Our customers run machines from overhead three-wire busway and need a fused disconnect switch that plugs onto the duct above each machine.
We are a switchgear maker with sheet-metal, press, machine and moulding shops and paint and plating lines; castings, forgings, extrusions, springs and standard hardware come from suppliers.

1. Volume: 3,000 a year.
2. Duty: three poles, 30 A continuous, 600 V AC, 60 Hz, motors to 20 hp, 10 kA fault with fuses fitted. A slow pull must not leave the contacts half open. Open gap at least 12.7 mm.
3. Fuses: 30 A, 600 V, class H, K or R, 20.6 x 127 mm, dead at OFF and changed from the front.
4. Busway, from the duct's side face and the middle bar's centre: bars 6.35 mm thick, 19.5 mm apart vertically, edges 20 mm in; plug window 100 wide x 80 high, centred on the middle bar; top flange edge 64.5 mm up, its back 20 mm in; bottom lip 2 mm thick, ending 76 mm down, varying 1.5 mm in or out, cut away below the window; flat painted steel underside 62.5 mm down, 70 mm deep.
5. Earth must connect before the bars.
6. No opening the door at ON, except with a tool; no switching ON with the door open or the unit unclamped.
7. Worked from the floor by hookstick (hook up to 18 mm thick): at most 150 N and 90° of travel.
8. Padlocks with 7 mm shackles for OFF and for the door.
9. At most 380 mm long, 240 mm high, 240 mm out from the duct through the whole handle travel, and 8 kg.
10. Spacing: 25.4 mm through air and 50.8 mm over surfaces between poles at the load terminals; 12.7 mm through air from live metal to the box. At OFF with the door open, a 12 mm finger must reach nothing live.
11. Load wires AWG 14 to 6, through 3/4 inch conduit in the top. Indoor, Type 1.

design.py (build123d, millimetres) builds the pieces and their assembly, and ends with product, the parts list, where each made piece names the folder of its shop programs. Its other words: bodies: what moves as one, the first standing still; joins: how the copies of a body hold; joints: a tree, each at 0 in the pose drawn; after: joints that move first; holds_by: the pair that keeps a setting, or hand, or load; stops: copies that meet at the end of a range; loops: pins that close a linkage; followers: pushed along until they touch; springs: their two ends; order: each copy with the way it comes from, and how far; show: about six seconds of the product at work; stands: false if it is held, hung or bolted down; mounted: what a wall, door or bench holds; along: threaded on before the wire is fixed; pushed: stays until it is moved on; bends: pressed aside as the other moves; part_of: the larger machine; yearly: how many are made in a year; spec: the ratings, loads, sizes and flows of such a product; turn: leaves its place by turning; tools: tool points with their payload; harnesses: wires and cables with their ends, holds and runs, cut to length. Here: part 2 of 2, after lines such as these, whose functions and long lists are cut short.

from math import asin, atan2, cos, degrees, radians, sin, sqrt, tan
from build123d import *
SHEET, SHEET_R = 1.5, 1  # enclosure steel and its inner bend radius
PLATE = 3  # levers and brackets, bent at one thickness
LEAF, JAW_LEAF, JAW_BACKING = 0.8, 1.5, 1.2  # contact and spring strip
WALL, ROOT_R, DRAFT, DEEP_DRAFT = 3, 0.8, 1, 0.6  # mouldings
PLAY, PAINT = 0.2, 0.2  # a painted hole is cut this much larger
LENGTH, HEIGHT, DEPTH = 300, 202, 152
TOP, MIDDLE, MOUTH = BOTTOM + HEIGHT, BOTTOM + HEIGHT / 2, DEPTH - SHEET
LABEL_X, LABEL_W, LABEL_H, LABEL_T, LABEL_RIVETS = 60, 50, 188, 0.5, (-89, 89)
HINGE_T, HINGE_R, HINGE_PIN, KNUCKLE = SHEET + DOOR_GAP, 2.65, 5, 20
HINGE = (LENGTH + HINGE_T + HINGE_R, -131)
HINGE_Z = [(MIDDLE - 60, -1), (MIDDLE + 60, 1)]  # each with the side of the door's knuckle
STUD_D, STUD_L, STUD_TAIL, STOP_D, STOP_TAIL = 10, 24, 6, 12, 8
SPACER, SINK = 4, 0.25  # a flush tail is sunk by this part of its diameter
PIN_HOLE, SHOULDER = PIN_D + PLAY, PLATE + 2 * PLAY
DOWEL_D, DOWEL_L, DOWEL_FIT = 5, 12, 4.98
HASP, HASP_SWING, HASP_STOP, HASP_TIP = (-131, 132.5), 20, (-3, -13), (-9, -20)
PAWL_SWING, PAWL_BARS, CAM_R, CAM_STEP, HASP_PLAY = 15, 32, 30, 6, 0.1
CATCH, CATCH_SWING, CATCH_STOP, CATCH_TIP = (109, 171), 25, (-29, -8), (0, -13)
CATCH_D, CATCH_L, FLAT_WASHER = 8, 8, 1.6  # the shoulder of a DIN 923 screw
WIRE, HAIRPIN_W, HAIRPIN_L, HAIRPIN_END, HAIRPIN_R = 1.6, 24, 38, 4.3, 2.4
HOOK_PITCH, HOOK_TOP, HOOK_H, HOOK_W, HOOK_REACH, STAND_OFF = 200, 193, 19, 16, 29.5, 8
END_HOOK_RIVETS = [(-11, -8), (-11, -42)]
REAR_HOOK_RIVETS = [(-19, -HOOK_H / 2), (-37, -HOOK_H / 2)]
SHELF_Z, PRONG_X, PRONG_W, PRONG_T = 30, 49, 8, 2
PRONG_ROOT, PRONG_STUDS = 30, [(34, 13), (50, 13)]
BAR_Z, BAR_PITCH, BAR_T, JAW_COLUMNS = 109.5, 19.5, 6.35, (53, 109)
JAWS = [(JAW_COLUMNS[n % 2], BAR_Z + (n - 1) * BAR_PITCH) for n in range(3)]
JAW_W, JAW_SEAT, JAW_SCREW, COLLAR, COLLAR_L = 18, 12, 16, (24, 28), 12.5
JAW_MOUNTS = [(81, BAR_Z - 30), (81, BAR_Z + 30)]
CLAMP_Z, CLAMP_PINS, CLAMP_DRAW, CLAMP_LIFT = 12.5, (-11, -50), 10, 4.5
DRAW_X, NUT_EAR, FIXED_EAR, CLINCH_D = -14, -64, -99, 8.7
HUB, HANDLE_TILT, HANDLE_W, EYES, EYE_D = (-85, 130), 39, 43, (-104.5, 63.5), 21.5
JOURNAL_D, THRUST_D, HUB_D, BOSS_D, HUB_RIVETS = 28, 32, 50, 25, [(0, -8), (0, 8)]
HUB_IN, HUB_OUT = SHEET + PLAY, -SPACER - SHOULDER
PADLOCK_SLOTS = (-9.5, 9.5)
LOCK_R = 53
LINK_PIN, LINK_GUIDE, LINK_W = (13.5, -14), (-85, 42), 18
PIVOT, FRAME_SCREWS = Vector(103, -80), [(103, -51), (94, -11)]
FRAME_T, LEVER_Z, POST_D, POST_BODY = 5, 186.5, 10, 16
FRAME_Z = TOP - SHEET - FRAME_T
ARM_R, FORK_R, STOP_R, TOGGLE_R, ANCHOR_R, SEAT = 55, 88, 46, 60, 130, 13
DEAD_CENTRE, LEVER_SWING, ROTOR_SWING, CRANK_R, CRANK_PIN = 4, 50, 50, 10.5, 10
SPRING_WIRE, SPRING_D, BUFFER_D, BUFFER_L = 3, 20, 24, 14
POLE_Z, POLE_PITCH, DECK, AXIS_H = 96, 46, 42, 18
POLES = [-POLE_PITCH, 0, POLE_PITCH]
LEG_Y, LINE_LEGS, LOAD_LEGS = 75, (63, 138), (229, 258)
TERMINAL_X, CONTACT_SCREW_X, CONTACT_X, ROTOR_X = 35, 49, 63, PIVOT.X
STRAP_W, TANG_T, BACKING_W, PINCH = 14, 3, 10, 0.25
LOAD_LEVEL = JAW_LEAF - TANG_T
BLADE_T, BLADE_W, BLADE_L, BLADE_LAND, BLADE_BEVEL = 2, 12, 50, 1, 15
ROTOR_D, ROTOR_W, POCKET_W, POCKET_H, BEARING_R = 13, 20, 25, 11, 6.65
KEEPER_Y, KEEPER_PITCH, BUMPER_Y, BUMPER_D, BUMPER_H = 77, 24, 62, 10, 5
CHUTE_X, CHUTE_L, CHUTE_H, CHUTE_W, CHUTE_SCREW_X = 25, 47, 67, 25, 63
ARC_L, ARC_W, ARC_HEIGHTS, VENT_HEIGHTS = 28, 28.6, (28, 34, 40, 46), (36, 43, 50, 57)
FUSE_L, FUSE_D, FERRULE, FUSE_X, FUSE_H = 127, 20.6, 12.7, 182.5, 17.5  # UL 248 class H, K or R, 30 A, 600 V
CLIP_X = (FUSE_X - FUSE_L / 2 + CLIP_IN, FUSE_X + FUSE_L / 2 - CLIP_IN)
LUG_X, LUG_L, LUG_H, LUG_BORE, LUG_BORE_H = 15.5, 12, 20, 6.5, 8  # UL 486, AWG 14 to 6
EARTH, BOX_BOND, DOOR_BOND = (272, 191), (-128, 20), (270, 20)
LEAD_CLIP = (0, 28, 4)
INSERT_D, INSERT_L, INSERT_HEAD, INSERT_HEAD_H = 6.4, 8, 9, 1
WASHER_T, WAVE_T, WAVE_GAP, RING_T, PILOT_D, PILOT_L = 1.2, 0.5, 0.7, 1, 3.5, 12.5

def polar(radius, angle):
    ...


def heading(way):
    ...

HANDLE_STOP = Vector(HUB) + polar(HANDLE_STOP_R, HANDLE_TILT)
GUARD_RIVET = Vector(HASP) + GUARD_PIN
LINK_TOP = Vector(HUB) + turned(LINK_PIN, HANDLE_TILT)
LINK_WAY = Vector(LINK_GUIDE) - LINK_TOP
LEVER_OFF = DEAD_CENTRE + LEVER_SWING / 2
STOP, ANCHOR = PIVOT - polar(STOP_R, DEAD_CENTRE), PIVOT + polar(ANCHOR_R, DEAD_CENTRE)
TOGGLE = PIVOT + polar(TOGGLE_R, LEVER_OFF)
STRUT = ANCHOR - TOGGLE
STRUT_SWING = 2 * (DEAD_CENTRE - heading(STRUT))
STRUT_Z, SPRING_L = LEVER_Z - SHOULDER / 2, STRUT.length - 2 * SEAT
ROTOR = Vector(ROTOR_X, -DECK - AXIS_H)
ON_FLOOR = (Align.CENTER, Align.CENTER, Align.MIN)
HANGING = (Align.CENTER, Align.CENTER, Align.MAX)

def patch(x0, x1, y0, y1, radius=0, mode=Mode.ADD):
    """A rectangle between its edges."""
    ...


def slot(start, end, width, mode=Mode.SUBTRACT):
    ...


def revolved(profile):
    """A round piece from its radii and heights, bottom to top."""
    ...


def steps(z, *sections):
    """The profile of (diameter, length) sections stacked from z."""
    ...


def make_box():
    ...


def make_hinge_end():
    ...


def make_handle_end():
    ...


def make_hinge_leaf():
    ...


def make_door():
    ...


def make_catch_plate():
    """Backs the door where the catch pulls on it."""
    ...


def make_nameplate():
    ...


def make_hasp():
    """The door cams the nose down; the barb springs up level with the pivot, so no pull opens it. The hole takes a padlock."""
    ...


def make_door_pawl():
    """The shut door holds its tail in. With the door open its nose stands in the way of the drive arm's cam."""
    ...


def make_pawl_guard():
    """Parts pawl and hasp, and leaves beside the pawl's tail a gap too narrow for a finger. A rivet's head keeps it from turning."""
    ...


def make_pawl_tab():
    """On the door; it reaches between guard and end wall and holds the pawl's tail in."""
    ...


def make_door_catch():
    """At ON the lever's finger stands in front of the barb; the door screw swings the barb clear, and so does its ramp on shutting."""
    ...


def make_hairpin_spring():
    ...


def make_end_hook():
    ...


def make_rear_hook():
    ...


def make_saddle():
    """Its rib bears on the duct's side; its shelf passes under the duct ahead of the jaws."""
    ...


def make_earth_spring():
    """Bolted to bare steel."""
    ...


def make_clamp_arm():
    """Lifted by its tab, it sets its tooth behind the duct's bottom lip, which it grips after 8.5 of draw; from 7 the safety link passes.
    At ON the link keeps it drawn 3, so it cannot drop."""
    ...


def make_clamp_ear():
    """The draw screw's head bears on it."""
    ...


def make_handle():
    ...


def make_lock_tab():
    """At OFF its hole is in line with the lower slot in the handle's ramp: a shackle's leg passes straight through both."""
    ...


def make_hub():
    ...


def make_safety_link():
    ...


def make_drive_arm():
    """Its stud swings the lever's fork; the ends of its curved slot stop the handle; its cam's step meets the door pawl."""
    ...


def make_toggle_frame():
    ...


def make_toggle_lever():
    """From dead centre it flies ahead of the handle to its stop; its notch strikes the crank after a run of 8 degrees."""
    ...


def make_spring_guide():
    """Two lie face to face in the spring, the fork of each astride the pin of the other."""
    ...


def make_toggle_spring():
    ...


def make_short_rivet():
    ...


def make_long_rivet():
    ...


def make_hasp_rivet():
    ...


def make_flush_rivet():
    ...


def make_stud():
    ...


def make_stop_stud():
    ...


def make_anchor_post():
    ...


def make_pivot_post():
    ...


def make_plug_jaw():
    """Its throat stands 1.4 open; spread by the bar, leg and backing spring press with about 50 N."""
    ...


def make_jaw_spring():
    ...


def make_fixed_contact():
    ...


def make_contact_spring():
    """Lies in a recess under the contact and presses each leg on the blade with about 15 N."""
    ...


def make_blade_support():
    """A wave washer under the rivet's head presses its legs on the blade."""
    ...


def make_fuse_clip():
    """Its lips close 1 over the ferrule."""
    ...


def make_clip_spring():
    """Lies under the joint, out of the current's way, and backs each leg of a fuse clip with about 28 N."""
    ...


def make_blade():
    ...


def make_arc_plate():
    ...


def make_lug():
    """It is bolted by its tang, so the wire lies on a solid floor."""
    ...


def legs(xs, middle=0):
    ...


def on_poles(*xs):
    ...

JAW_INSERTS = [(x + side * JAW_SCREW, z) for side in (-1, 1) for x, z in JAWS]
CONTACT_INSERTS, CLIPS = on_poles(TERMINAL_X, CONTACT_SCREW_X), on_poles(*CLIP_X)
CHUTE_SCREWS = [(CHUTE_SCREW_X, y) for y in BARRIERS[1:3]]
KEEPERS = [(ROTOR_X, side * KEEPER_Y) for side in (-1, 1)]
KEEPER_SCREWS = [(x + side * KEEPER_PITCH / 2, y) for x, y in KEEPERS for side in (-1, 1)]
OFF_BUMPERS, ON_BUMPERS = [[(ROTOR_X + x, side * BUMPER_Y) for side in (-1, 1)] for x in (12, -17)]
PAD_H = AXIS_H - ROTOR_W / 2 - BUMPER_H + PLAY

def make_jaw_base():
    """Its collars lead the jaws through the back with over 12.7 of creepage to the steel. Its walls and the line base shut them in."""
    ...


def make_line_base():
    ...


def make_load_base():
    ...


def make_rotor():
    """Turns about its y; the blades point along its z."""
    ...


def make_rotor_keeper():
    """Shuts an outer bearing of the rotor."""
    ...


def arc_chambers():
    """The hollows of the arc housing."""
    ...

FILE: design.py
def make_arc_housing():
    """Three chambers over contacts and line terminals. Its mouth lies at z = 0, the base at y = 0."""
    outer = CHUTE_W / 2 + 4.5
    with BuildPart() as part:
        with BuildSketch():
            patch(POLES[0], POLES[-1], 0, WALL + 0.5)
            for x in POLES:
                patch(x - outer, x + outer, 0, CHUTE_H)
        extrude(amount=CHUTE_L, taper=DEEP_DRAFT)
        add(arc_chambers(), mode=Mode.SUBTRACT)
        with BuildSketch(Plane.XY.offset(CHUTE_L)):  # windows for the leads, and vents that face the handle end
            for x in POLES:
                patch(x - 5, x + 5, -5, 9.5, 3)
                for y in VENT_HEIGHTS:
                    slot((x - 7, y), (x + 7, y), 3, Mode.ADD)
        extrude(amount=-WALL, mode=Mode.SUBTRACT)
        with BuildSketch(Plane.XY.offset(CHUTE_L)):  # hoods over the terminals' barrels
            for x in POLES:
                patch(x - 12, x + 12, 1, 14, 1)
                patch(x - 9, x + 9, -5, 11, 1, Mode.SUBTRACT)
        extrude(amount=13, taper=DRAFT)
    return part.part


# Bought parts
def ring(outside, bore, height, align=ON_FLOOR):
    with BuildPart() as part:
        Cylinder(outside / 2, height, align=align)
        Hole(bore / 2)
    return part.part


def pan_screw(d, length, head, height):
    with BuildPart() as part:
        add(revolved(steps(-length, (d, length), (head, height))))
        fillet(part.edges().sort_by(Axis.Z)[-1], 0.55 * height)
        with Locations((0, 0, height)), PolarLocations(0, 2, angular_range=180):
            Box(head / 2, d / 5, height, mode=Mode.SUBTRACT)
    return part.part


def hexagon(d, flats, height, shank=0):
    """A bolt, or without a shank a nut."""
    with BuildPart() as part:
        with BuildSketch():
            RegularPolygon(flats / 2, 6, major_radius=False)
        extrude(amount=height)
        if shank:
            Cylinder(d / 2, shank, align=HANGING)
        else:
            Hole(d / 2)
    return part.part


def clinch_nut():
    with BuildPart() as part:
        add(revolved(steps(-0.9, (CLINCH_D, 0.9), (11, 4))))
        Hole(3)
    return part.part


def headed_insert():
    with BuildPart() as part:
        add(revolved(steps(-INSERT_L, (INSERT_D, INSERT_L - INSERT_HEAD_H), (INSERT_HEAD, INSERT_HEAD_H))))
        Hole(5 / 2)
    return part.part


def shoulder_screw():
    with BuildPart() as part:
        add(revolved(steps(-CATCH_L - 9, (6, 9), (CATCH_D, CATCH_L), (13, 3.1))))
        fillet(part.edges().sort_by(Axis.Z)[-1], 1)
        with Locations((0, 0, 3.1)):
            Box(1.6, 14, 3.2, mode=Mode.SUBTRACT)
    return part.part


def rubber_bush():
    with BuildPart() as part:
        add(revolved(steps(-BUFFER_L, (15, 1), (BUFFER_D, BUFFER_L - 2), (15, 1))))
        Hole(STOP_D / 2 + 0.05)
    return part.part


def rivet(d, grip):
    with BuildPart() as part:
        add(revolved(steps(-grip - 0.6 * d, (1.75 * d, 0.6 * d), (d, grip), (1.75 * d, 0.6 * d))))
        rims = part.edges().filter_by(GeomType.CIRCLE).sort_by(Axis.Z)
        fillet([rims[0], rims[-1]], 0.58 * d)
    return part.part


def e_clip(groove, outside, thickness):
    with BuildPart() as part:
        add(ring(outside, groove, thickness))
        Box(0.8 * groove, outside, thickness, align=(Align.CENTER, Align.MIN, Align.MIN), mode=Mode.SUBTRACT)
    return part.part


def cable_clip():
    with BuildPart() as part:
        with Locations((0, 0, -LEAD_CLIP[2])):
            Box(13, 13, 1, align=ON_FLOOR)
        add(Rot(90, 0, 0) * ring(7.4, 4.8, 6, Align.CENTER))
    return part.part


def make_fuse():
    return revolved(steps(-FUSE_L / 2, (FUSE_D, FERRULE), (FUSE_D - 1.2, FUSE_L - 2 * FERRULE), (FUSE_D, FERRULE)))


# Places
def at_end(point, x=0):
    """On the handle end at (y, z); the piece's z points into the box."""
    return Plane.YZ.location * Pos(Vector(point) + (0, 0, x))


def at_back(point, depth=0):
    """In front of the back at (x, z); the piece's z points to the door."""
    return Plane.XZ.location * Pos(Vector(point) + (0, 0, depth))


def on_deck(point, height=0):
    return at_back(Vector(point) + (0, POLE_Z), DECK + height)


def at_height(point, z):
    return Pos(Vector(point) + (0, 0, z))


OVER = Rot(0, 180, 0)
AT_HUB = at_end(HUB) * Rot(0, 0, HANDLE_TILT)
AT_PAWL = at_end(HASP, SHEET + HASP_PLAY)
AT_HASP = AT_PAWL * Pos(0, 0, 2 * PLATE + HASP_PLAY)
AT_CATCH = at_back(CATCH, DEPTH + 0.1 - CATCH_L)
AT_STRUT = at_height(TOGGLE, STRUT_Z) * Rot(0, 0, heading(STRUT))
AT_ROTOR = on_deck((ROTOR_X, 0), AXIS_H) * Rot(0, ROTOR_SWING - 90, 0)
HAIRPINS = [AT_HASP * Pos(*HASP_TIP, -(PLATE + HASP_PLAY) / 2), AT_CATCH * Pos(*CATCH_TIP, FLAT_WASHER + 0.1) * OVER]
LUGS = [on_deck(point, LOAD_LEVEL) for point in CLIPS[3:]] + [at_back(EARTH, SHEET) * Rot(0, 0, -90)]
CLIP_SEATS = [on_deck(point) for point in CLIPS[:3]] + LUGS[:3]
INSERTS = [at_back(point, JAW_SEAT) for point in JAW_INSERTS] + [on_deck(point) for point in CONTACT_INSERTS]
INSERTS += [place * Pos(0, 0, -LEAF) for place in CLIP_SEATS]
STACKS = [JAW_LEAF + RING_T, JAW_LEAF, LEAF + RING_T, LEAF, JAW_LEAF + 2 * LEAF, TANG_T + 2 * LEAF]  # what each row of three screws clamps
BONDS = [at_end(BOX_BOND, LENGTH - SHEET) * OVER, at_back(DOOR_BOND, MOUTH) * OVER, LUGS[3], *[at_back(point) * OVER for point in PRONG_STUDS]]
WASHERS = [place * Pos(0, 0, STACKS[n // 3]) for n, place in enumerate(INSERTS)]
WASHERS += [at_height(point, TOP) for point in (PIVOT, *FRAME_SCREWS)]
WASHERS += [place * Pos(0, 0, under) for place, under in zip(BONDS, (RING_T, RING_T, TANG_T, PRONG_T, PRONG_T))]
HEADS = [place * Pos(0, 0, WASHER_T) for place in WASHERS]
BOND_CLIPS = [place * Pos(LEAD_CLIP) for place in BONDS[:2]]
AT_JAWS = [at_back(point, JAW_SEAT + JAW_LEAF) * OVER for point in JAWS]
BLADE_PIVOTS = [at_height(ROTOR, POLE_Z + y + BLADE_T / 2 + JAW_LEAF) for y in POLES]
BUMPERS = [on_deck(point) for point in OFF_BUMPERS] + [on_deck(point, PAD_H) for point in ON_BUMPERS]
AT_EAR = Pos(0, CLAMP_PINS[1], CLAMP_Z) * Rot(CLAMP_LIFT, 0, 0) * Pos(0, FIXED_EAR - CLAMP_PINS[1])
AT_DRAW = at_back((DRAW_X, CLAMP_Z), PLATE / 2 + 1 - FIXED_EAR)
HUB_GRIP = round(HUB_IN - HUB_OUT + 2 * PLATE, 1)
BLADE_GRIP = BLADE_T + 2 * JAW_LEAF + WAVE_GAP

if __name__ == "__main__":
    leaf, hairpin, guide = make_hinge_leaf(), make_hairpin_spring(), make_spring_guide()
    short_rivet, long_rivet, flush_rivet = make_short_rivet(), make_long_rivet(), make_flush_rivet()
    jaw, contact, support, blade = make_plug_jaw(), make_fixed_contact(), make_blade_support(), make_blade()
    clip, lug, arc_plate, fuse, keeper = make_fuse_clip(), make_lug(), make_arc_plate(), make_fuse(), make_rotor_keeper()
    jaw_spring, contact_spring, clip_spring = make_jaw_spring(), make_contact_spring(), make_clip_spring()
    washer, insert, bumper = ring(11, 5.3, WASHER_T), headed_insert(), revolved([(4.2, -BUMPER_H), (BUMPER_D / 2, 0)])
    frame_screw, terminal_screw, long_screw = [pan_screw(5, length, 9.5, 3.7) for length in (8, 10, 12)]
    tapping_screw = pan_screw(4.2, 13, 8, 3.5)
    dowel, set_screw = revolved(steps(0, (DOWEL_D, DOWEL_L))), revolved(steps(-12, (6, 12)))
    earth_stud, earth_nut = revolved(steps(0, (5, 10))), hexagon(5, 8, 4.7)
    hinge_pin, hook_rivet, hub_rivet = rivet(HINGE_PIN, 2 * KNUCKLE), rivet(5, PLATE + SHEET), rivet(5, HUB_GRIP)
    label_rivet, blade_rivet = rivet(3, SHEET + LABEL_T), rivet(4, BLADE_GRIP)
    assembly = Compound(children=[
        Location() * make_box(),  # Box-1
        Location() * make_handle_end(),  # Handle end-1
        Pos(LENGTH, 0, 2 * MIDDLE) * OVER * make_hinge_end(),  # Hinge end-1
        Pos(0, 0, SHELF_Z) * make_saddle(),  # Saddle-1
        Location() * make_earth_spring(),  # Earth spring-1
        AT_EAR * make_clamp_ear(),  # Clamp ear-1
        AT_HUB * Pos(-LOCK_R, PADLOCK_SLOTS[0]) * make_lock_tab(),  # Lock tab-1
        *[at_height(HINGE, z - side * KNUCKLE / 2) * leaf for z, side in HINGE_Z],  # Hinge leaf
        *[at_height(HINGE, z + KNUCKLE) * hinge_pin for z, _ in HINGE_Z],  # Hinge pin
        Pos(0, 0, HOOK_TOP) * make_end_hook(),  # End hook-1
        Pos(HOOK_PITCH, 0, HOOK_TOP) * make_rear_hook(),  # Rear hook-1
        *[at_end((y, HOOK_TOP + z), SHEET) * hook_rivet for y, z in END_HOOK_RIVETS],  # Hook rivet
        *[at_back((HOOK_PITCH + x, HOOK_TOP + z), SHEET) * hook_rivet for x, z in REAR_HOOK_RIVETS],  # Hook rivet
        Pos(-PLAY, 0, CLAMP_Z) * make_clamp_arm(),  # Clamp arm-1
        *[at_end((y, CLAMP_Z)) * OVER * short_rivet for y in CLAMP_PINS],  # Short rivet
        at_end(HANDLE_STOP, SHEET) * short_rivet,  # Short rivet-3
        at_end(GUARD_RIVET, SHEET) * short_rivet,  # Short rivet-4
        at_back((DRAW_X, CLAMP_Z), -NUT_EAR - PLATE / 2) * OVER * clinch_nut(),  # Draw nut-1
        AT_DRAW * ring(12, 6.4, FLAT_WASHER),  # Draw washer-1
        AT_DRAW * Pos(0, 0, FLAT_WASHER) * hexagon(6, 10, 4, 45),  # Draw screw-1
        AT_HASP * make_hasp(),  # Hasp-1
        AT_PAWL * make_door_pawl(),  # Door pawl-1
        at_end(HASP, SHEET) * make_hasp_rivet(),  # Hasp rivet-1
        AT_PAWL * Pos(0, 0, PLATE + HASP_PLAY / 2) * make_pawl_guard(),  # Pawl guard-1
        AT_HASP * Pos(*HASP_STOP, PLATE - DOWEL_L) * dowel,  # Stop pin-1
        *[place * hairpin for place in HAIRPINS],  # Hairpin spring
        Location() * make_door(),  # Door-1
        at_back(CATCH, MOUTH - PLATE) * make_catch_plate(),  # Catch plate-1
        Location() * make_pawl_tab(),  # Pawl tab-1
        at_back((LABEL_X, MIDDLE), DEPTH) * make_nameplate(),  # Nameplate-1
        *[at_back((LABEL_X, MIDDLE + z), DEPTH + LABEL_T) * label_rivet for z in LABEL_RIVETS],  # Nameplate rivet
        AT_CATCH * make_door_catch(),  # Door catch-1
        *[AT_CATCH * Pos(0, 0, n * FLAT_WASHER) * ring(16, 8.4, FLAT_WASHER) for n in range(2)],  # Catch washer
        AT_CATCH * Pos(*CATCH_STOP, -DOWEL_L / 2) * dowel,  # Stop pin-2
        AT_CATCH * Pos(0, 0, -PLATE) * OVER * hexagon(6, 10, 5.2),  # Lock nut-1
        AT_CATCH * Pos(0, 0, CATCH_L) * shoulder_screw(),  # Door screw-1
        AT_HUB * make_handle(),  # Handle-1
        AT_HUB * make_hub(),  # Hub-1
        at_end(HUB) * ring(41, THRUST_D + 1, SPACER - PLATE, HANGING),  # Hub washer-1
        AT_HUB * Pos(0, 0, HUB_IN + PLATE) * OVER * make_drive_arm(),  # Drive arm-1
        AT_HUB * Pos(0, ARM_R, HUB_IN + PLATE) * make_stud(),  # Stud-1
        *[AT_HUB * Pos(*point, HUB_IN + PLATE) * hub_rivet for point in HUB_RIVETS],  # Hub rivet
        at_end(LINK_TOP, HUB_OUT + PLAY) * Rot(0, 0, heading(LINK_WAY)) * make_safety_link(),  # Safety link-1
        at_end(LINK_TOP, -SPACER) * OVER * flush_rivet,  # Flush rivet-1
        at_end(LINK_GUIDE) * OVER * long_rivet,  # Long rivet-1
        at_end(LINK_GUIDE) * OVER * ring(12, 6.4, SPACER),  # Spacer-1
        at_height(PIVOT, FRAME_Z) * make_toggle_frame(),  # Toggle frame-1
        at_height(PIVOT, FRAME_Z) * OVER * make_pivot_post(),  # Pivot post-1
        at_height(ANCHOR, FRAME_Z) * OVER * make_anchor_post(),  # Anchor post-1
        at_height(STOP, FRAME_Z) * OVER * make_stop_stud(),  # Stop stud-1
        at_height(STOP, FRAME_Z) * rubber_bush(),  # Stop buffer-1
        *[place * frame_screw for place in HEADS[18:21]],  # Frame screw
        at_height(PIVOT, LEVER_Z) * Rot(0, 0, LEVER_OFF) * make_toggle_lever(),  # Toggle lever-1
        at_height(TOGGLE, LEVER_Z) * OVER * flush_rivet,  # Flush rivet-2
        AT_STRUT * Pos(0, 0, 0.05) * guide,  # Spring guide-1
        AT_STRUT * Pos(STRUT.length, 0, -0.05) * OVER * guide,  # Spring guide-2
        AT_STRUT * Pos(SEAT, 0, 0) * Rot(0, 90, 0) * make_toggle_spring(),  # Toggle spring-1
        at_height(PIVOT, LEVER_Z - PLAY - 1.02) * e_clip(8, 16, 1),  # Pivot clip-1
        at_height(ANCHOR, LEVER_Z - SHOULDER - 0.75) * e_clip(4, 9, 0.7),  # Anchor clip-1
        at_back((0, 0), SHEET) * make_jaw_base(),  # Jaw base-1
        *[place * jaw for place in AT_JAWS],  # Plug jaw
        *[place * jaw_spring for place in AT_JAWS],  # Jaw spring
        on_deck((0, 0)) * make_line_base(),  # Line base-1
        *[on_deck(point) * contact for point in on_poles(CONTACT_X)],  # Fixed contact
        *[on_deck(point) * contact_spring for point in on_poles(CONTACT_X)],  # Contact spring
        *[on_deck(point) * support for point in on_poles(ROTOR_X)],  # Blade support
        *[place * ring(9, 4.3, WAVE_T) for place in BLADE_PIVOTS],  # Blade washer
        *[place * Pos(0, 0, WAVE_GAP) * blade_rivet for place in BLADE_PIVOTS],  # Blade rivet
        AT_ROTOR * make_rotor(),  # Rotor-1
        *[on_deck(point, AXIS_H + BEARING_R) * keeper for point in KEEPERS],  # Rotor keeper
        *[place * OVER * bumper for place in BUMPERS],  # Bumper
        *[AT_ROTOR * Plane.ZX.offset(y).location * blade for y in POLES],  # Blade
        on_deck((CHUTE_X + CHUTE_L, 0)) * Rot(90, -90, 0) * make_arc_housing(),  # Arc housing-1
        *[on_deck(point, h) * arc_plate for point in on_poles(CHUTE_X + CHUTE_L) for h in ARC_HEIGHTS],  # Arc plate
        on_deck((0, 0), LOAD_LEVEL) * make_load_base(),  # Load base-1
        *[place * clip_spring for place in CLIP_SEATS],  # Clip spring
        *[on_deck((x, y), JAW_LEAF) * Rot(0, 0, 180 * n) * clip for n, x in enumerate(CLIP_X) for y in POLES],  # Fuse clip
        *[on_deck(point, JAW_LEAF + FUSE_H) * Rot(0, 90, 0) * fuse for point in on_poles(FUSE_X)],  # Fuse
        *[place * lug for place in LUGS],  # Lug
        *[place * Pos(LUG_X, 0, LUG_H + 4) * set_screw for place in LUGS],  # Lug screw
        *[place * insert for place in INSERTS],  # Insert
        *[place * washer for place in WASHERS],  # Spring washer
        *[place * terminal_screw for place in HEADS[:15]],  # Terminal screw
        *[place * long_screw for place in HEADS[15:18]],  # Long screw
        *[place * earth_stud for place in BONDS],  # Earth stud
        *[place * earth_nut for place in HEADS[21:]],  # Earth nut
        *[place * cable_clip() for place in BOND_CLIPS],  # Cable clip
        *[at_back(point) * OVER * tapping_screw for point in JAW_MOUNTS + legs(LINE_LEGS + LOAD_LEGS, POLE_Z)],  # Base screw
        *[on_deck(point, WALL + 0.42) * tapping_screw for point in CHUTE_SCREWS],  # Base screw
        *[on_deck(point, AXIS_H + BEARING_R + PLATE) * tapping_screw for point in KEEPER_SCREWS],  # Base screw
    ])


def copies(name, first, last):
    return [f"{name}-{n}" for n in range(first, last + 1)]


def made(material, finish, *names, **more):
    return {name: {"folder": name.lower().replace(" ", "_"), "material": material, "finish": finish, **more} for name in names}


def thread(male, d, pitch, start, end):
    return {"male": male, "d": d, "pitch": pitch, "from": [0, 0, start], "to": [0, 0, end]}


def put(names, way=None, travel=30):
    step = {"put": [names] if isinstance(names, str) else names}
    return {**step, "from": way, "travel": travel} if way else step


def screwed(first, last, way):
    screws = copies("Terminal screw", 1, 15) + copies("Long screw", 1, 3) + copies("Frame screw", 1, 3) + copies("Earth nut", 1, 5)
    return [put(copies("Spring washer", first, last), way, 60), put(screws[first - 1:last], way, 60)]


def hinge(name, on, place, axis, swing=None, **more):
    joint = {"name": name, "type": "hinge", "on": on, "moves": name, "at": place.position, "axis": axis, **more}
    return {**joint, "range": [0, swing]} if swing else joint


def switched(handle, lever, seconds):
    """A place of handle and lever, with the spring's guides in line between their pins."""
    strut = heading(ANCHOR - PIVOT - polar(TOGGLE_R, LEVER_OFF - lever)) - heading(STRUT)
    return {"move": {"handle": handle, "lever": lever, "lever guide": lever + strut, "anchor guide": strut}, "seconds": seconds}


def lead(n, length):
    """A jaw's lead runs through its slot and round the line base's end to the fixed contact. The terminals' barrels are insulated."""
    (x, z), pole = JAW_INSERTS[n], POLE_Z + POLES[n]
    low, high = -JAW_SEAT - JAW_LEAF, -DECK - LEAF
    return {"name": f"Lead L{3 - n}", "after": "Base screw-1",
            "ends": {"jaw": {"on": f"Plug jaw-{n + 1}", "by": "ring M5", "at": [x, low, z], "out": LEFT, "row": FRONT},
                     "line": {"on": f"Fixed contact-{n + 1}", "by": "ring M5", "at": [TERMINAL_X, high, pole], "out": LEFT, "row": FRONT,
                              "after": "Base screw-3"}},
            "runs": [["jaw", length, *[[24, low - 3, z]] * (n == 1), [11, (low + high) / 2 - 2, (z + pole) / 2], "line"]],
            "wires": [[f"L{3 - n}", "jaw.1", "line.1", "AWG8 600 V black", 30]]}


LEFT, RIGHT, FRONT, BACK, UP, DOWN = [-1, 0, 0], [1, 0, 0], [0, -1, 0], [0, 1, 0], [0, 0, 1], [0, 0, -1]
DOOR_LEAD = {
    "name": "Door earth", "after": "Hinge pin-2",
    "ends": {"box": {"on": "Earth stud-1", "by": "ring M5", "at": BONDS[0].position, "out": UP, "row": LEFT},
             "door": {"on": "Earth stud-2", "by": "ring M5", "at": BONDS[1].position, "out": UP, "row": BACK}},
    "holds": {f"clip {n + 1}": {"by": f"Cable clip-{n + 1}", "at": place.position, "along": UP} for n, place in enumerate(BOND_CLIPS)},
    "runs": [["box", 17, "clip 1", 230, [288, -115, 120], [275, -125, 160], [260, -138, 120], "clip 2", 17, "door"]],
    "wires": [["PE", "box.1", "door.1", "AWG10 flex green-yellow"]],
}
GREY, PLATED, RESIN = "#868c88 paint", "#a29a6e zinc steel", "#2b2b2b plastic"
CLAMPED, DRAW_TURNS = {"clamp.turn": CLAMP_LIFT, "clamp.slide": CLAMP_DRAW}, 360 * (CLAMP_DRAW + 1)
ON_AND_OFF = [switched(25, 0, 0.3), switched(50, 14.5, 0.35), switched(72, 27, 0.35),
              switched(73, 38, 0.1), switched(2 * HANDLE_TILT, LEVER_SWING, 0.1),  # the spring throws it ON
              switched(50, 38, 0.6), switched(26, 23, 0.35),
              switched(20, 12, 0.1), switched(0, 0, 0.2)]  # and OFF

product = {
    "name": "Fusible busway plug switch, 30 A 600 V, three poles",
    "yearly": 3000,
    "pieces": {
        **made("steel DC01", GREY, "Box", "Handle end", "Hinge end", "Door", "Saddle", "Hinge leaf", "Catch plate", "Pawl tab"),
        **made("structural steel S355", GREY, "Lock tab", "Clamp ear"),
        **made("structural steel S355", PLATED, "End hook", "Rear hook", "Clamp arm", "Hasp", "Door catch", "Handle", "Safety link",
               "Drive arm", "Toggle frame", "Toggle lever", "Spring guide", "Door pawl", "Pawl guard", "Rotor keeper"),
        **made("free-cutting steel 11SMnPb30", PLATED, "Hub", "Pivot post"),
        **made("cold-heading steel C10C", PLATED, "Short rivet", "Long rivet", "Hasp rivet", "Flush rivet", "Stud", "Stop stud",
               "Anchor post", set=True),
        **made("spring steel", "blackened steel", "Toggle spring", "Hairpin spring"),
        **made("aluminium 5052-H32", "white paint", "Nameplate"),
        **made("copper ETP", "silver", "Plug jaw", "Blade", "Blade support"),  # hard rolled
        **made("copper ETP", "silver", "Fixed contact", flexible=True),
        **made("phosphor bronze", "tin", "Fuse clip", flexible=True),
        **made("phosphor bronze", "tin", "Earth spring"),
        **made("spring steel", PLATED, "Jaw spring"),
        **made("spring steel", PLATED, "Contact spring", "Clip spring", flexible=True),
        **made("aluminium 6061-T6", "tin", "Lug"),
        **made("steel DC01", "nickel", "Arc plate"),
        **made("PBT-GF30 V0", RESIN, "Jaw base", "Line base", "Load base"),
        **made("BMC", "#7a2e22 plastic", "Rotor", "Arc housing"),
        "Fuse": {"bought": "class RK5 cartridge fuse 30 A 600 V, 20.6 x 127", "finish": "#d8c9a3 plastic", "grams": 75},
        "Spacer": {"bought": "steel spacer 12 x 6.4 x 4", "finish": "zinc steel", "material": "steel", "grams": 2.5},
        "Hinge pin": {"bought": f"RIVET {HINGE_PIN}x{2 * KNUCKLE}"},  # only its tip is peened, so that the door turns
        "Hook rivet": {"bought": "RIVET 5x4.5", "finish": PLATED},
        "Hub rivet": {"bought": f"RIVET 5x{HUB_GRIP}", "finish": PLATED},
        "Nameplate rivet": {"bought": "RIVET 3x2"},
        "Blade rivet": {"bought": f"RIVET 4x{BLADE_GRIP}"},  # semi-tubular, rolled over so that the blade turns
        "Draw screw": {"bought": "ISO4017 M6x45", "finish": PLATED},
        "Draw nut": {"bought": "CLINCH M6", "finish": PLATED},
        "Draw washer": {"bought": "ISO7089 M6"},
        "Catch washer": {"bought": "ISO7089 M8"},
        "Blade washer": {"bought": "DIN137 M4"},
        "Hub washer": {"bought": "wave spring washer 33 x 41 x 0.4, 3 high when free", "finish": "blackened steel", "material": "spring steel", "grams": 1.5},
        "Stop buffer": {"bought": f"bonded rubber bush in steel sleeves {STOP_D} x {BUFFER_D} x {BUFFER_L}", "finish": "zinc steel", "grams": 20},
        "Bumper": {"bought": f"FOOT {BUMPER_D}x{BUMPER_H}"},
        "Door screw": {"bought": "slotted shoulder screw DIN 923, M6, shoulder 8 x 8", "finish": PLATED, "material": "steel", "grams": 8,
                       "threads": [thread(True, 6, 1, -CATCH_L, -CATCH_L - 9)]},
        "Lock nut": {"bought": "ISO4032 M6"},
        "Stop pin": {"bought": f"ISO2338 {DOWEL_D}x{DOWEL_L}"},
        "Frame screw": {"bought": "ISO7045 M5x8", "finish": PLATED},
        "Terminal screw": {"bought": "ISO7045 M5x10"},
        "Long screw": {"bought": "ISO7045 M5x12"},
        "Earth stud": {"bought": "weld stud M5x10, ISO 13918", "finish": "copper", "material": "steel", "grams": 1.5,
                       "threads": [thread(True, 5, 0.8, 0, 10)]},
        "Earth nut": {"bought": "ISO4032 M5"},
        "Cable clip": {"bought": "self-adhesive cable clip 4.8", "finish": "white plastic", "material": "PA6", "grams": 0.4},
        "Spring washer": {"bought": "conical spring washer DIN 6796, 5.3 x 11 x 1.2", "finish": PLATED, "material": "spring steel", "grams": 0.7},
        "Insert": {"bought": f"headed heat-set insert M5x{INSERT_L}, knurl 7.1 for hole 6.4", "finish": "brass", "material": "brass", "grams": 1.5,
                   "threads": [thread(False, 5, 0.8, 0, -INSERT_L)]},
        "Lug screw": {"bought": "ISO4026 M6x12"},
        "Base screw": {"bought": "TAPPING 4.2x13"},
        "Pivot clip": {"bought": "DIN6799 8"},
        "Anchor clip": {"bought": "DIN6799 4"},
    },
    "bodies": {
        "frame": ["Box-1"],
        "handle": ["Handle-1", "Hub-1", "Drive arm-1", "Stud-1", "Flush rivet-1", *copies("Hub rivet", 1, 2)],
        "link": ["Safety link-1"],
        "lever": ["Toggle lever-1", "Flush rivet-2"],
        "lever guide": ["Spring guide-1"],
        "anchor guide": ["Spring guide-2"],
        "rotor": ["Rotor-1", *copies("Blade", 1, 3)],
        "door": ["Door-1", "Nameplate-1", "Hairpin spring-2", *copies("Nameplate rivet", 1, 2),
                 "Catch plate-1", "Pawl tab-1", "Earth stud-2", "Spring washer-23", "Earth nut-2", "Cable clip-2"],
        "catch": ["Door catch-1", "Door screw-1", "Lock nut-1", "Stop pin-2", *copies("Catch washer", 1, 2)],
        "hasp": ["Hasp-1", "Stop pin-1"],
        "pawl": ["Door pawl-1"],
        "clamp": ["Clamp arm-1", "Draw nut-1"],
        "draw": ["Draw screw-1", "Draw washer-1"],
    },
    "joins": [
        *[[name, "Box-1", "weld"] for name in ("Handle end-1", "Hinge end-1", "Saddle-1")],  # sheet is spot welded
        ["Clamp ear-1", "Handle end-1", "weld"], ["Lock tab-1", "Handle end-1", "weld"], ["Catch plate-1", "Door-1", "weld"], ["Pawl tab-1", "Door-1", "weld"],
        ["Earth stud-1", "Hinge end-1", "weld"], ["Earth stud-2", "Door-1", "weld"],
        *[[name, "Box-1", "weld"] for name in copies("Earth stud", 3, 5)],
        *[[name, "Line base-1", "glue"] for name in copies("Bumper", 1, 4)],
        ["Cable clip-1", "Hinge end-1", "glue"], ["Cable clip-2", "Door-1", "glue"],
        *[[name, "Hinge end-1", "weld"] for name in copies("Hinge leaf", 1, 2)],
        *[[name, "Handle end-1", "stake"] for name in copies("Short rivet", 1, 4) + ["Long rivet-1", "Hasp rivet-1"]],
        ["Flush rivet-1", "Hub-1", "stake"], ["Flush rivet-2", "Toggle lever-1", "stake"],
        ["Stud-1", "Drive arm-1", "stake"], ["Stop stud-1", "Toggle frame-1", "stake"], ["Anchor post-1", "Toggle frame-1", "stake"],
        *[[name, "Hub-1", "stake"] for name in copies("Hub rivet", 1, 2)],
        # inserts are knurled and set hot, and the draw nut is clinched; both are drawn plain
        *[[f"Insert-{n + 1}", f"{base} base-1", "press"] for n, base in enumerate(["Jaw"] * 6 + ["Line"] * 9 + ["Load"] * 3)],
        ["Stop pin-1", "Hasp-1", "press"], ["Stop pin-2", "Door catch-1", "press"], ["Draw nut-1", "Clamp arm-1", "press"],
        *[[f"Fuse-{n % 3 + 1}", f"Fuse clip-{n + 1}", "clamp"] for n in range(6)],
    ],
    "joints": [
        hinge("handle", "frame", AT_HUB, LEFT, 2 * HANDLE_TILT, after=CLAMPED, holds_by=["Hub washer-1", "Hub-1"]),
        hinge("link", "handle", at_end(LINK_TOP, HUB_OUT + 2), LEFT),
        hinge("lever", "frame", at_height(PIVOT, LEVER_Z), DOWN, LEVER_SWING),
        hinge("lever guide", "lever", AT_STRUT, UP, LEVER_SWING + STRUT_SWING),
        hinge("anchor guide", "frame", at_height(ANCHOR, STRUT_Z), UP, STRUT_SWING),
        hinge("rotor", "frame", AT_ROTOR, DOWN, ROTOR_SWING),
        hinge("hasp", "frame", AT_HASP, RIGHT, HASP_SWING),
        hinge("pawl", "frame", AT_PAWL, RIGHT, PAWL_SWING),
        hinge("door", "frame", at_height(HINGE, MIDDLE), UP, 180, after={"hasp": HASP_SWING}, holds_by=["Hasp-1", "Door-1"]),
        hinge("catch", "door", AT_CATCH, BACK, CATCH_SWING),
        {"name": "clamp", "type": "turn-slide", "on": "frame", "moves": "clamp", "at": [-PLATE / 2, CLAMP_PINS[1], CLAMP_Z],
         "axis": Vector(FRONT).rotate(Axis.X, CLAMP_LIFT), "about": RIGHT, "range": {"slide": [0, CLAMP_DRAW], "turn": [0, CLAMP_LIFT]},
         "holds_by": ["Draw washer-1", "Clamp ear-1"], "after": {"clamp.turn": CLAMP_LIFT}},
        {"name": "draw", "type": "screw", "on": "clamp", "moves": "draw", "at": [DRAW_X, NUT_EAR, CLAMP_Z], "axis": BACK, "pitch": 1,
         "range": [0, DRAW_TURNS], "after": CLAMPED},
    ],
    "stops": [
        *[{"joint": "handle", "at": at, "between": ["Drive arm-1", "Short rivet-3"]} for at in (0, 2 * HANDLE_TILT)],
        *[{"joint": "lever", "at": at, "between": ["Toggle lever-1", "Stop buffer-1"]} for at in (0, LEVER_SWING)],
        *[{"joint": "rotor", "at": at, "between": ["Rotor-1", f"Bumper-{n}"]} for at, n in ((0, 2), (ROTOR_SWING, 4))],
        {"joint": "pawl", "at": PAWL_SWING, "between": ["Door pawl-1", "Drive arm-1"]},
        *[{"joint": "hasp", "at": at, "between": ["Stop pin-1", "Handle end-1"]} for at in (0, HASP_SWING)],
        *[{"joint": "catch", "at": at, "between": ["Stop pin-2", "Catch plate-1"]} for at in (0, CATCH_SWING)],
        *[{"joint": "clamp.turn", "at": at, "between": ["Clamp arm-1", "Short rivet-1"]} for at in (0, CLAMP_LIFT)],
        *[{"joint": "clamp.slide", "at": at, "between": ["Clamp arm-1", "Short rivet-2"]} for at in (0, CLAMP_DRAW)],
        {"joint": "draw", "at": DRAW_TURNS, "between": ["Draw washer-1", "Clamp ear-1"]},
        {"joint": "door", "at": 0, "between": ["Door-1", "Box-1"]},
    ],
    "loops": [
        {"type": "slot", "between": ["link", "frame"], "at": [HUB_OUT + 2, *LINK_GUIDE], "axis": LEFT, "along": [0, LINK_WAY.X, LINK_WAY.Y]},
    ],
    "followers": [
        # the stud pushes the lever past dead centre, either way; the spring throws it on from there
        {"joint": "lever", "between": ["Toggle lever-1", "Stud-1"], "pushed": True},
        {"joint": "rotor", "between": ["Rotor-1", "Toggle lever-1"], "pushed": True},
        {"joint": "lever guide", "between": ["Spring guide-1", "Anchor post-1"], "pushed": True},
        {"joint": "anchor guide", "between": ["Spring guide-2", "Flush rivet-2"], "pushed": True},
        {"joint": "pawl", "between": ["Door pawl-1", "Pawl tab-1"], "toward": 1},
    ],
    "bends": [[f"Fixed contact-{n}", f"Blade-{n}"] for n in (1, 2, 3)],
    "springs": [
        {"copy": "Toggle spring-1", "from": ["lever guide", (AT_STRUT * Pos(SEAT, 0)).position],
         "to": ["anchor guide", (AT_STRUT * Pos(SEAT + SPRING_L, 0)).position]},
        *[{"copy": f"Hairpin spring-{n + 1}", "from": [fixed, (HAIRPINS[n] * Pos(HAIRPIN_W, 0, -HAIRPIN_END)).position],
           "to": [moving, (HAIRPINS[n] * Pos(0, 0, HAIRPIN_END)).position]}
          for n, (fixed, moving) in enumerate([("pawl", "hasp"), ("door", "catch")])],
    ],
    "order": [
        put("Box-1"), put("Handle end-1", LEFT), put("Hinge end-1", RIGHT), put("Saddle-1", BACK), put("Clamp ear-1", LEFT),
        put("Lock tab-1", LEFT), put(copies("Hinge leaf", 1, 2), RIGHT),
        put("Earth stud-1", LEFT), put("Earth stud-3", FRONT, 160), put(copies("Earth stud", 4, 5), BACK),
        put("End hook-1", LEFT), put(copies("Hook rivet", 1, 2), LEFT), put("Rear hook-1", BACK), put(copies("Hook rivet", 3, 4), BACK),
        {"group": "clamp", "steps": [put("Clamp arm-1"), put("Draw nut-1", BACK, 20)]},
        put("@clamp", LEFT, 40), put(copies("Short rivet", 1, 2), LEFT), put("Draw washer-1", FRONT), put("Draw screw-1", FRONT, 60),
        *[{"group": f"jaw {n}", "steps": [put(f"Plug jaw-{n}"), put(f"Jaw spring-{n}", RIGHT, 40)]} for n in (1, 2, 3)],
        {"group": "jaws", "steps": [put("Jaw base-1"), put(copies("Insert", 1, 6), FRONT), *[put(f"@jaw {n}", FRONT, 80) for n in (1, 2, 3)],
                                    *screwed(4, 6, FRONT)]},
        put("@jaws", FRONT, 200), put(copies("Base screw", 1, 2), BACK), *screwed(1, 3, FRONT),
        *[{"group": f"contact {n}", "steps": [put(f"Fixed contact-{n}"), put(f"Contact spring-{n}", RIGHT)]} for n in (1, 2, 3)],
        *[{"group": f"pole {n}", "steps": [put(f"Blade support-{n}"), put(f"Blade-{n}", FRONT), put(f"Blade washer-{n}", UP),
                                           put(f"Blade rivet-{n}", UP)]} for n in (1, 2, 3)],
        {"group": "rotor", "steps": [put("Rotor-1"), *[put(f"@pole {n}", list(polar(1, ROTOR_SWING)), 60) for n in (1, 2, 3)]]},
        {"group": "switch", "steps": [put("Line base-1"), put(copies("Insert", 7, 15) + copies("Bumper", 1, 4), FRONT, 60),
                                      *[put(f"@contact {n}", FRONT, 60) for n in (1, 2, 3)], put(copies("Clip spring", 1, 3), FRONT, 60),
                                      put("@rotor", FRONT, 60), put(copies("Fuse clip", 1, 3) + copies("Rotor keeper", 1, 2), FRONT, 60),
                                      put(copies("Base screw", 13, 16), FRONT, 60), *screwed(10, 15, FRONT)]},
        put("@switch", FRONT, 160), put(copies("Base screw", 3, 6), BACK), *screwed(7, 9, FRONT),
        {"group": "strut", "steps": [put("Toggle lever-1"), put("Spring guide-1", DOWN), put("Flush rivet-2", DOWN),
                                     put("Toggle spring-1", list(STRUT.normalized()), 80), put("Spring guide-2", list(STRUT.normalized()), 90)]},
        {"group": "toggle", "steps": [put("Toggle frame-1"), put("Stop buffer-1", DOWN), put(["Stop stud-1", "Anchor post-1", "Pivot post-1"], DOWN),
                                      put("@strut", DOWN), put(["Pivot clip-1", "Anchor clip-1"], FRONT, 20)]},
        {"put": ["@toggle"], "path": [[5, -17, 0], [0, -160, 0]]}, *screwed(19, 21, UP),
        {"group": "arm", "steps": [put("Drive arm-1"), put("Stud-1", RIGHT)]},
        {"put": ["@arm"], "path": [[0, 0, -14], [0, -120, 0]]}, put(copies("Short rivet", 3, 4), RIGHT, 12),
        {"group": "hub", "steps": [put("Hub-1"), put("Safety link-1", LEFT), put("Flush rivet-1", LEFT), put("Hub washer-1", RIGHT)]},
        put("Spacer-1", LEFT), put("@hub", LEFT), put("Long rivet-1", LEFT), put("Handle-1", LEFT), put(copies("Hub rivet", 1, 2), LEFT),
        put("Door pawl-1", RIGHT, 8), {"put": ["Hairpin spring-1", "Pawl guard-1"], "path": [[10, 0, 0], [0, -70, 0]]},
        {"group": "hasp", "steps": [put("Hasp-1"), put("Stop pin-1", LEFT)]}, put("@hasp", RIGHT), put("Hasp rivet-1", RIGHT),
        {"group": "chute", "steps": [put("Arc housing-1"), put(copies("Arc plate", 1, 12), RIGHT)]},
        {"put": ["@chute"], "path": [[0, -60, 0], [5, 0, 0], [0, -60, 0]]}, put(copies("Base screw", 11, 12), FRONT, 120),
        {"group": "load", "steps": [put("Load base-1"), put(copies("Insert", 16, 18), FRONT), put(copies("Clip spring", 4, 6), FRONT, 40),
                                    put(copies("Lug", 1, 3), FRONT, 40), put(copies("Fuse clip", 4, 6), FRONT, 40), *screwed(16, 18, FRONT)]},
        put("@load", FRONT, 160), put(copies("Base screw", 7, 10), BACK),
        put("Lug-4", FRONT, 160), *screwed(24, 24, FRONT), put(copies("Lug screw", 1, 4), FRONT, 150),
        put("Earth spring-1", BACK, 70), *screwed(25, 26, BACK), put(copies("Fuse", 1, 3), FRONT, 110),
        {"group": "catch", "steps": [put("Door catch-1"), put("Stop pin-2", FRONT)]},
        {"group": "door", "steps": [put("Door-1"), put(["Catch plate-1", "Pawl tab-1", "Earth stud-2"], BACK), put("Cable clip-2", BACK), *screwed(23, 23, BACK),
                                    put("Nameplate-1", FRONT), put(copies("Nameplate rivet", 1, 2), FRONT),
                                    put(["Hairpin spring-2", "Catch washer-2"], BACK), put("Catch washer-1", BACK), put("@catch", BACK),
                                    put("Door screw-1", FRONT), put("Lock nut-1", BACK)]},
        # both earth nuts come off again for the lead once the door hangs open
        put("Cable clip-1", LEFT), *screwed(22, 22, LEFT), put("@door", FRONT, 60), put("Hinge pin-1", DOWN, 50), put("Hinge pin-2", UP, 50),
    ],
    "show": [
        {"move": {"clamp.turn": CLAMP_LIFT}, "seconds": 0.3}, {"move": {"clamp.slide": CLAMP_DRAW, "draw": DRAW_TURNS}, "seconds": 0.8},
        *ON_AND_OFF,
        {"move": {"hasp": HASP_SWING}, "seconds": 0.3}, {"move": {"door": 120}, "seconds": 1.2}, {"move": {"hasp": 0}, "seconds": 0.2},
        switched(PAWL_BARS - 0.5, 4, 0.6), switched(0, 0, 0.4),  # with the door open the pawl bars ON
    ],
    "stands": False,
    "mounted": ["End hook-1", "Rear hook-1"],
    "part_of": "plug-in busway",
    "harnesses": [lead(n, length) for n, length in enumerate((74, 111, 56))] + [DOOR_LEAD],
    "spec": {
        "volts": 600, "amps": 30, "hz": 60, "ka": 10, "watts_lost": 20, "cooling": "AN", "ip": 20, "grams": 6700,
        "mates": [["Plug jaw-1", f"busway bar {BAR_T} thick"], ["End hook-1", "busway top flange"], ["Rear hook-1", "busway top flange"],
                  ["Clamp arm-1", "busway bottom groove"], ["Fuse clip-1", "class H holder 20.6x127"], ["Box-1", "conduit hole 3/4 inch"],
                  ["Earth spring-1", "busway housing, earth"]],
        "swap": {"pull": FRONT, "grip": "Box-1", "release": "clamp", "live": False, "tools": True},
        "work": [{"drive": "handle", "by": "arm", "out": "lever", "travel": LEVER_SWING / 2 + 3, "newtons": 9500},
                 # the rotor moves only from 8 degrees past dead centre, either way
                 {"drive": "lever", "by": "spring", "out": "rotor", "travel": ROTOR_SWING - 1, "newtons": 1000}],
        "loads": [{"joint": "handle", "newtons": 150}],
    },
}
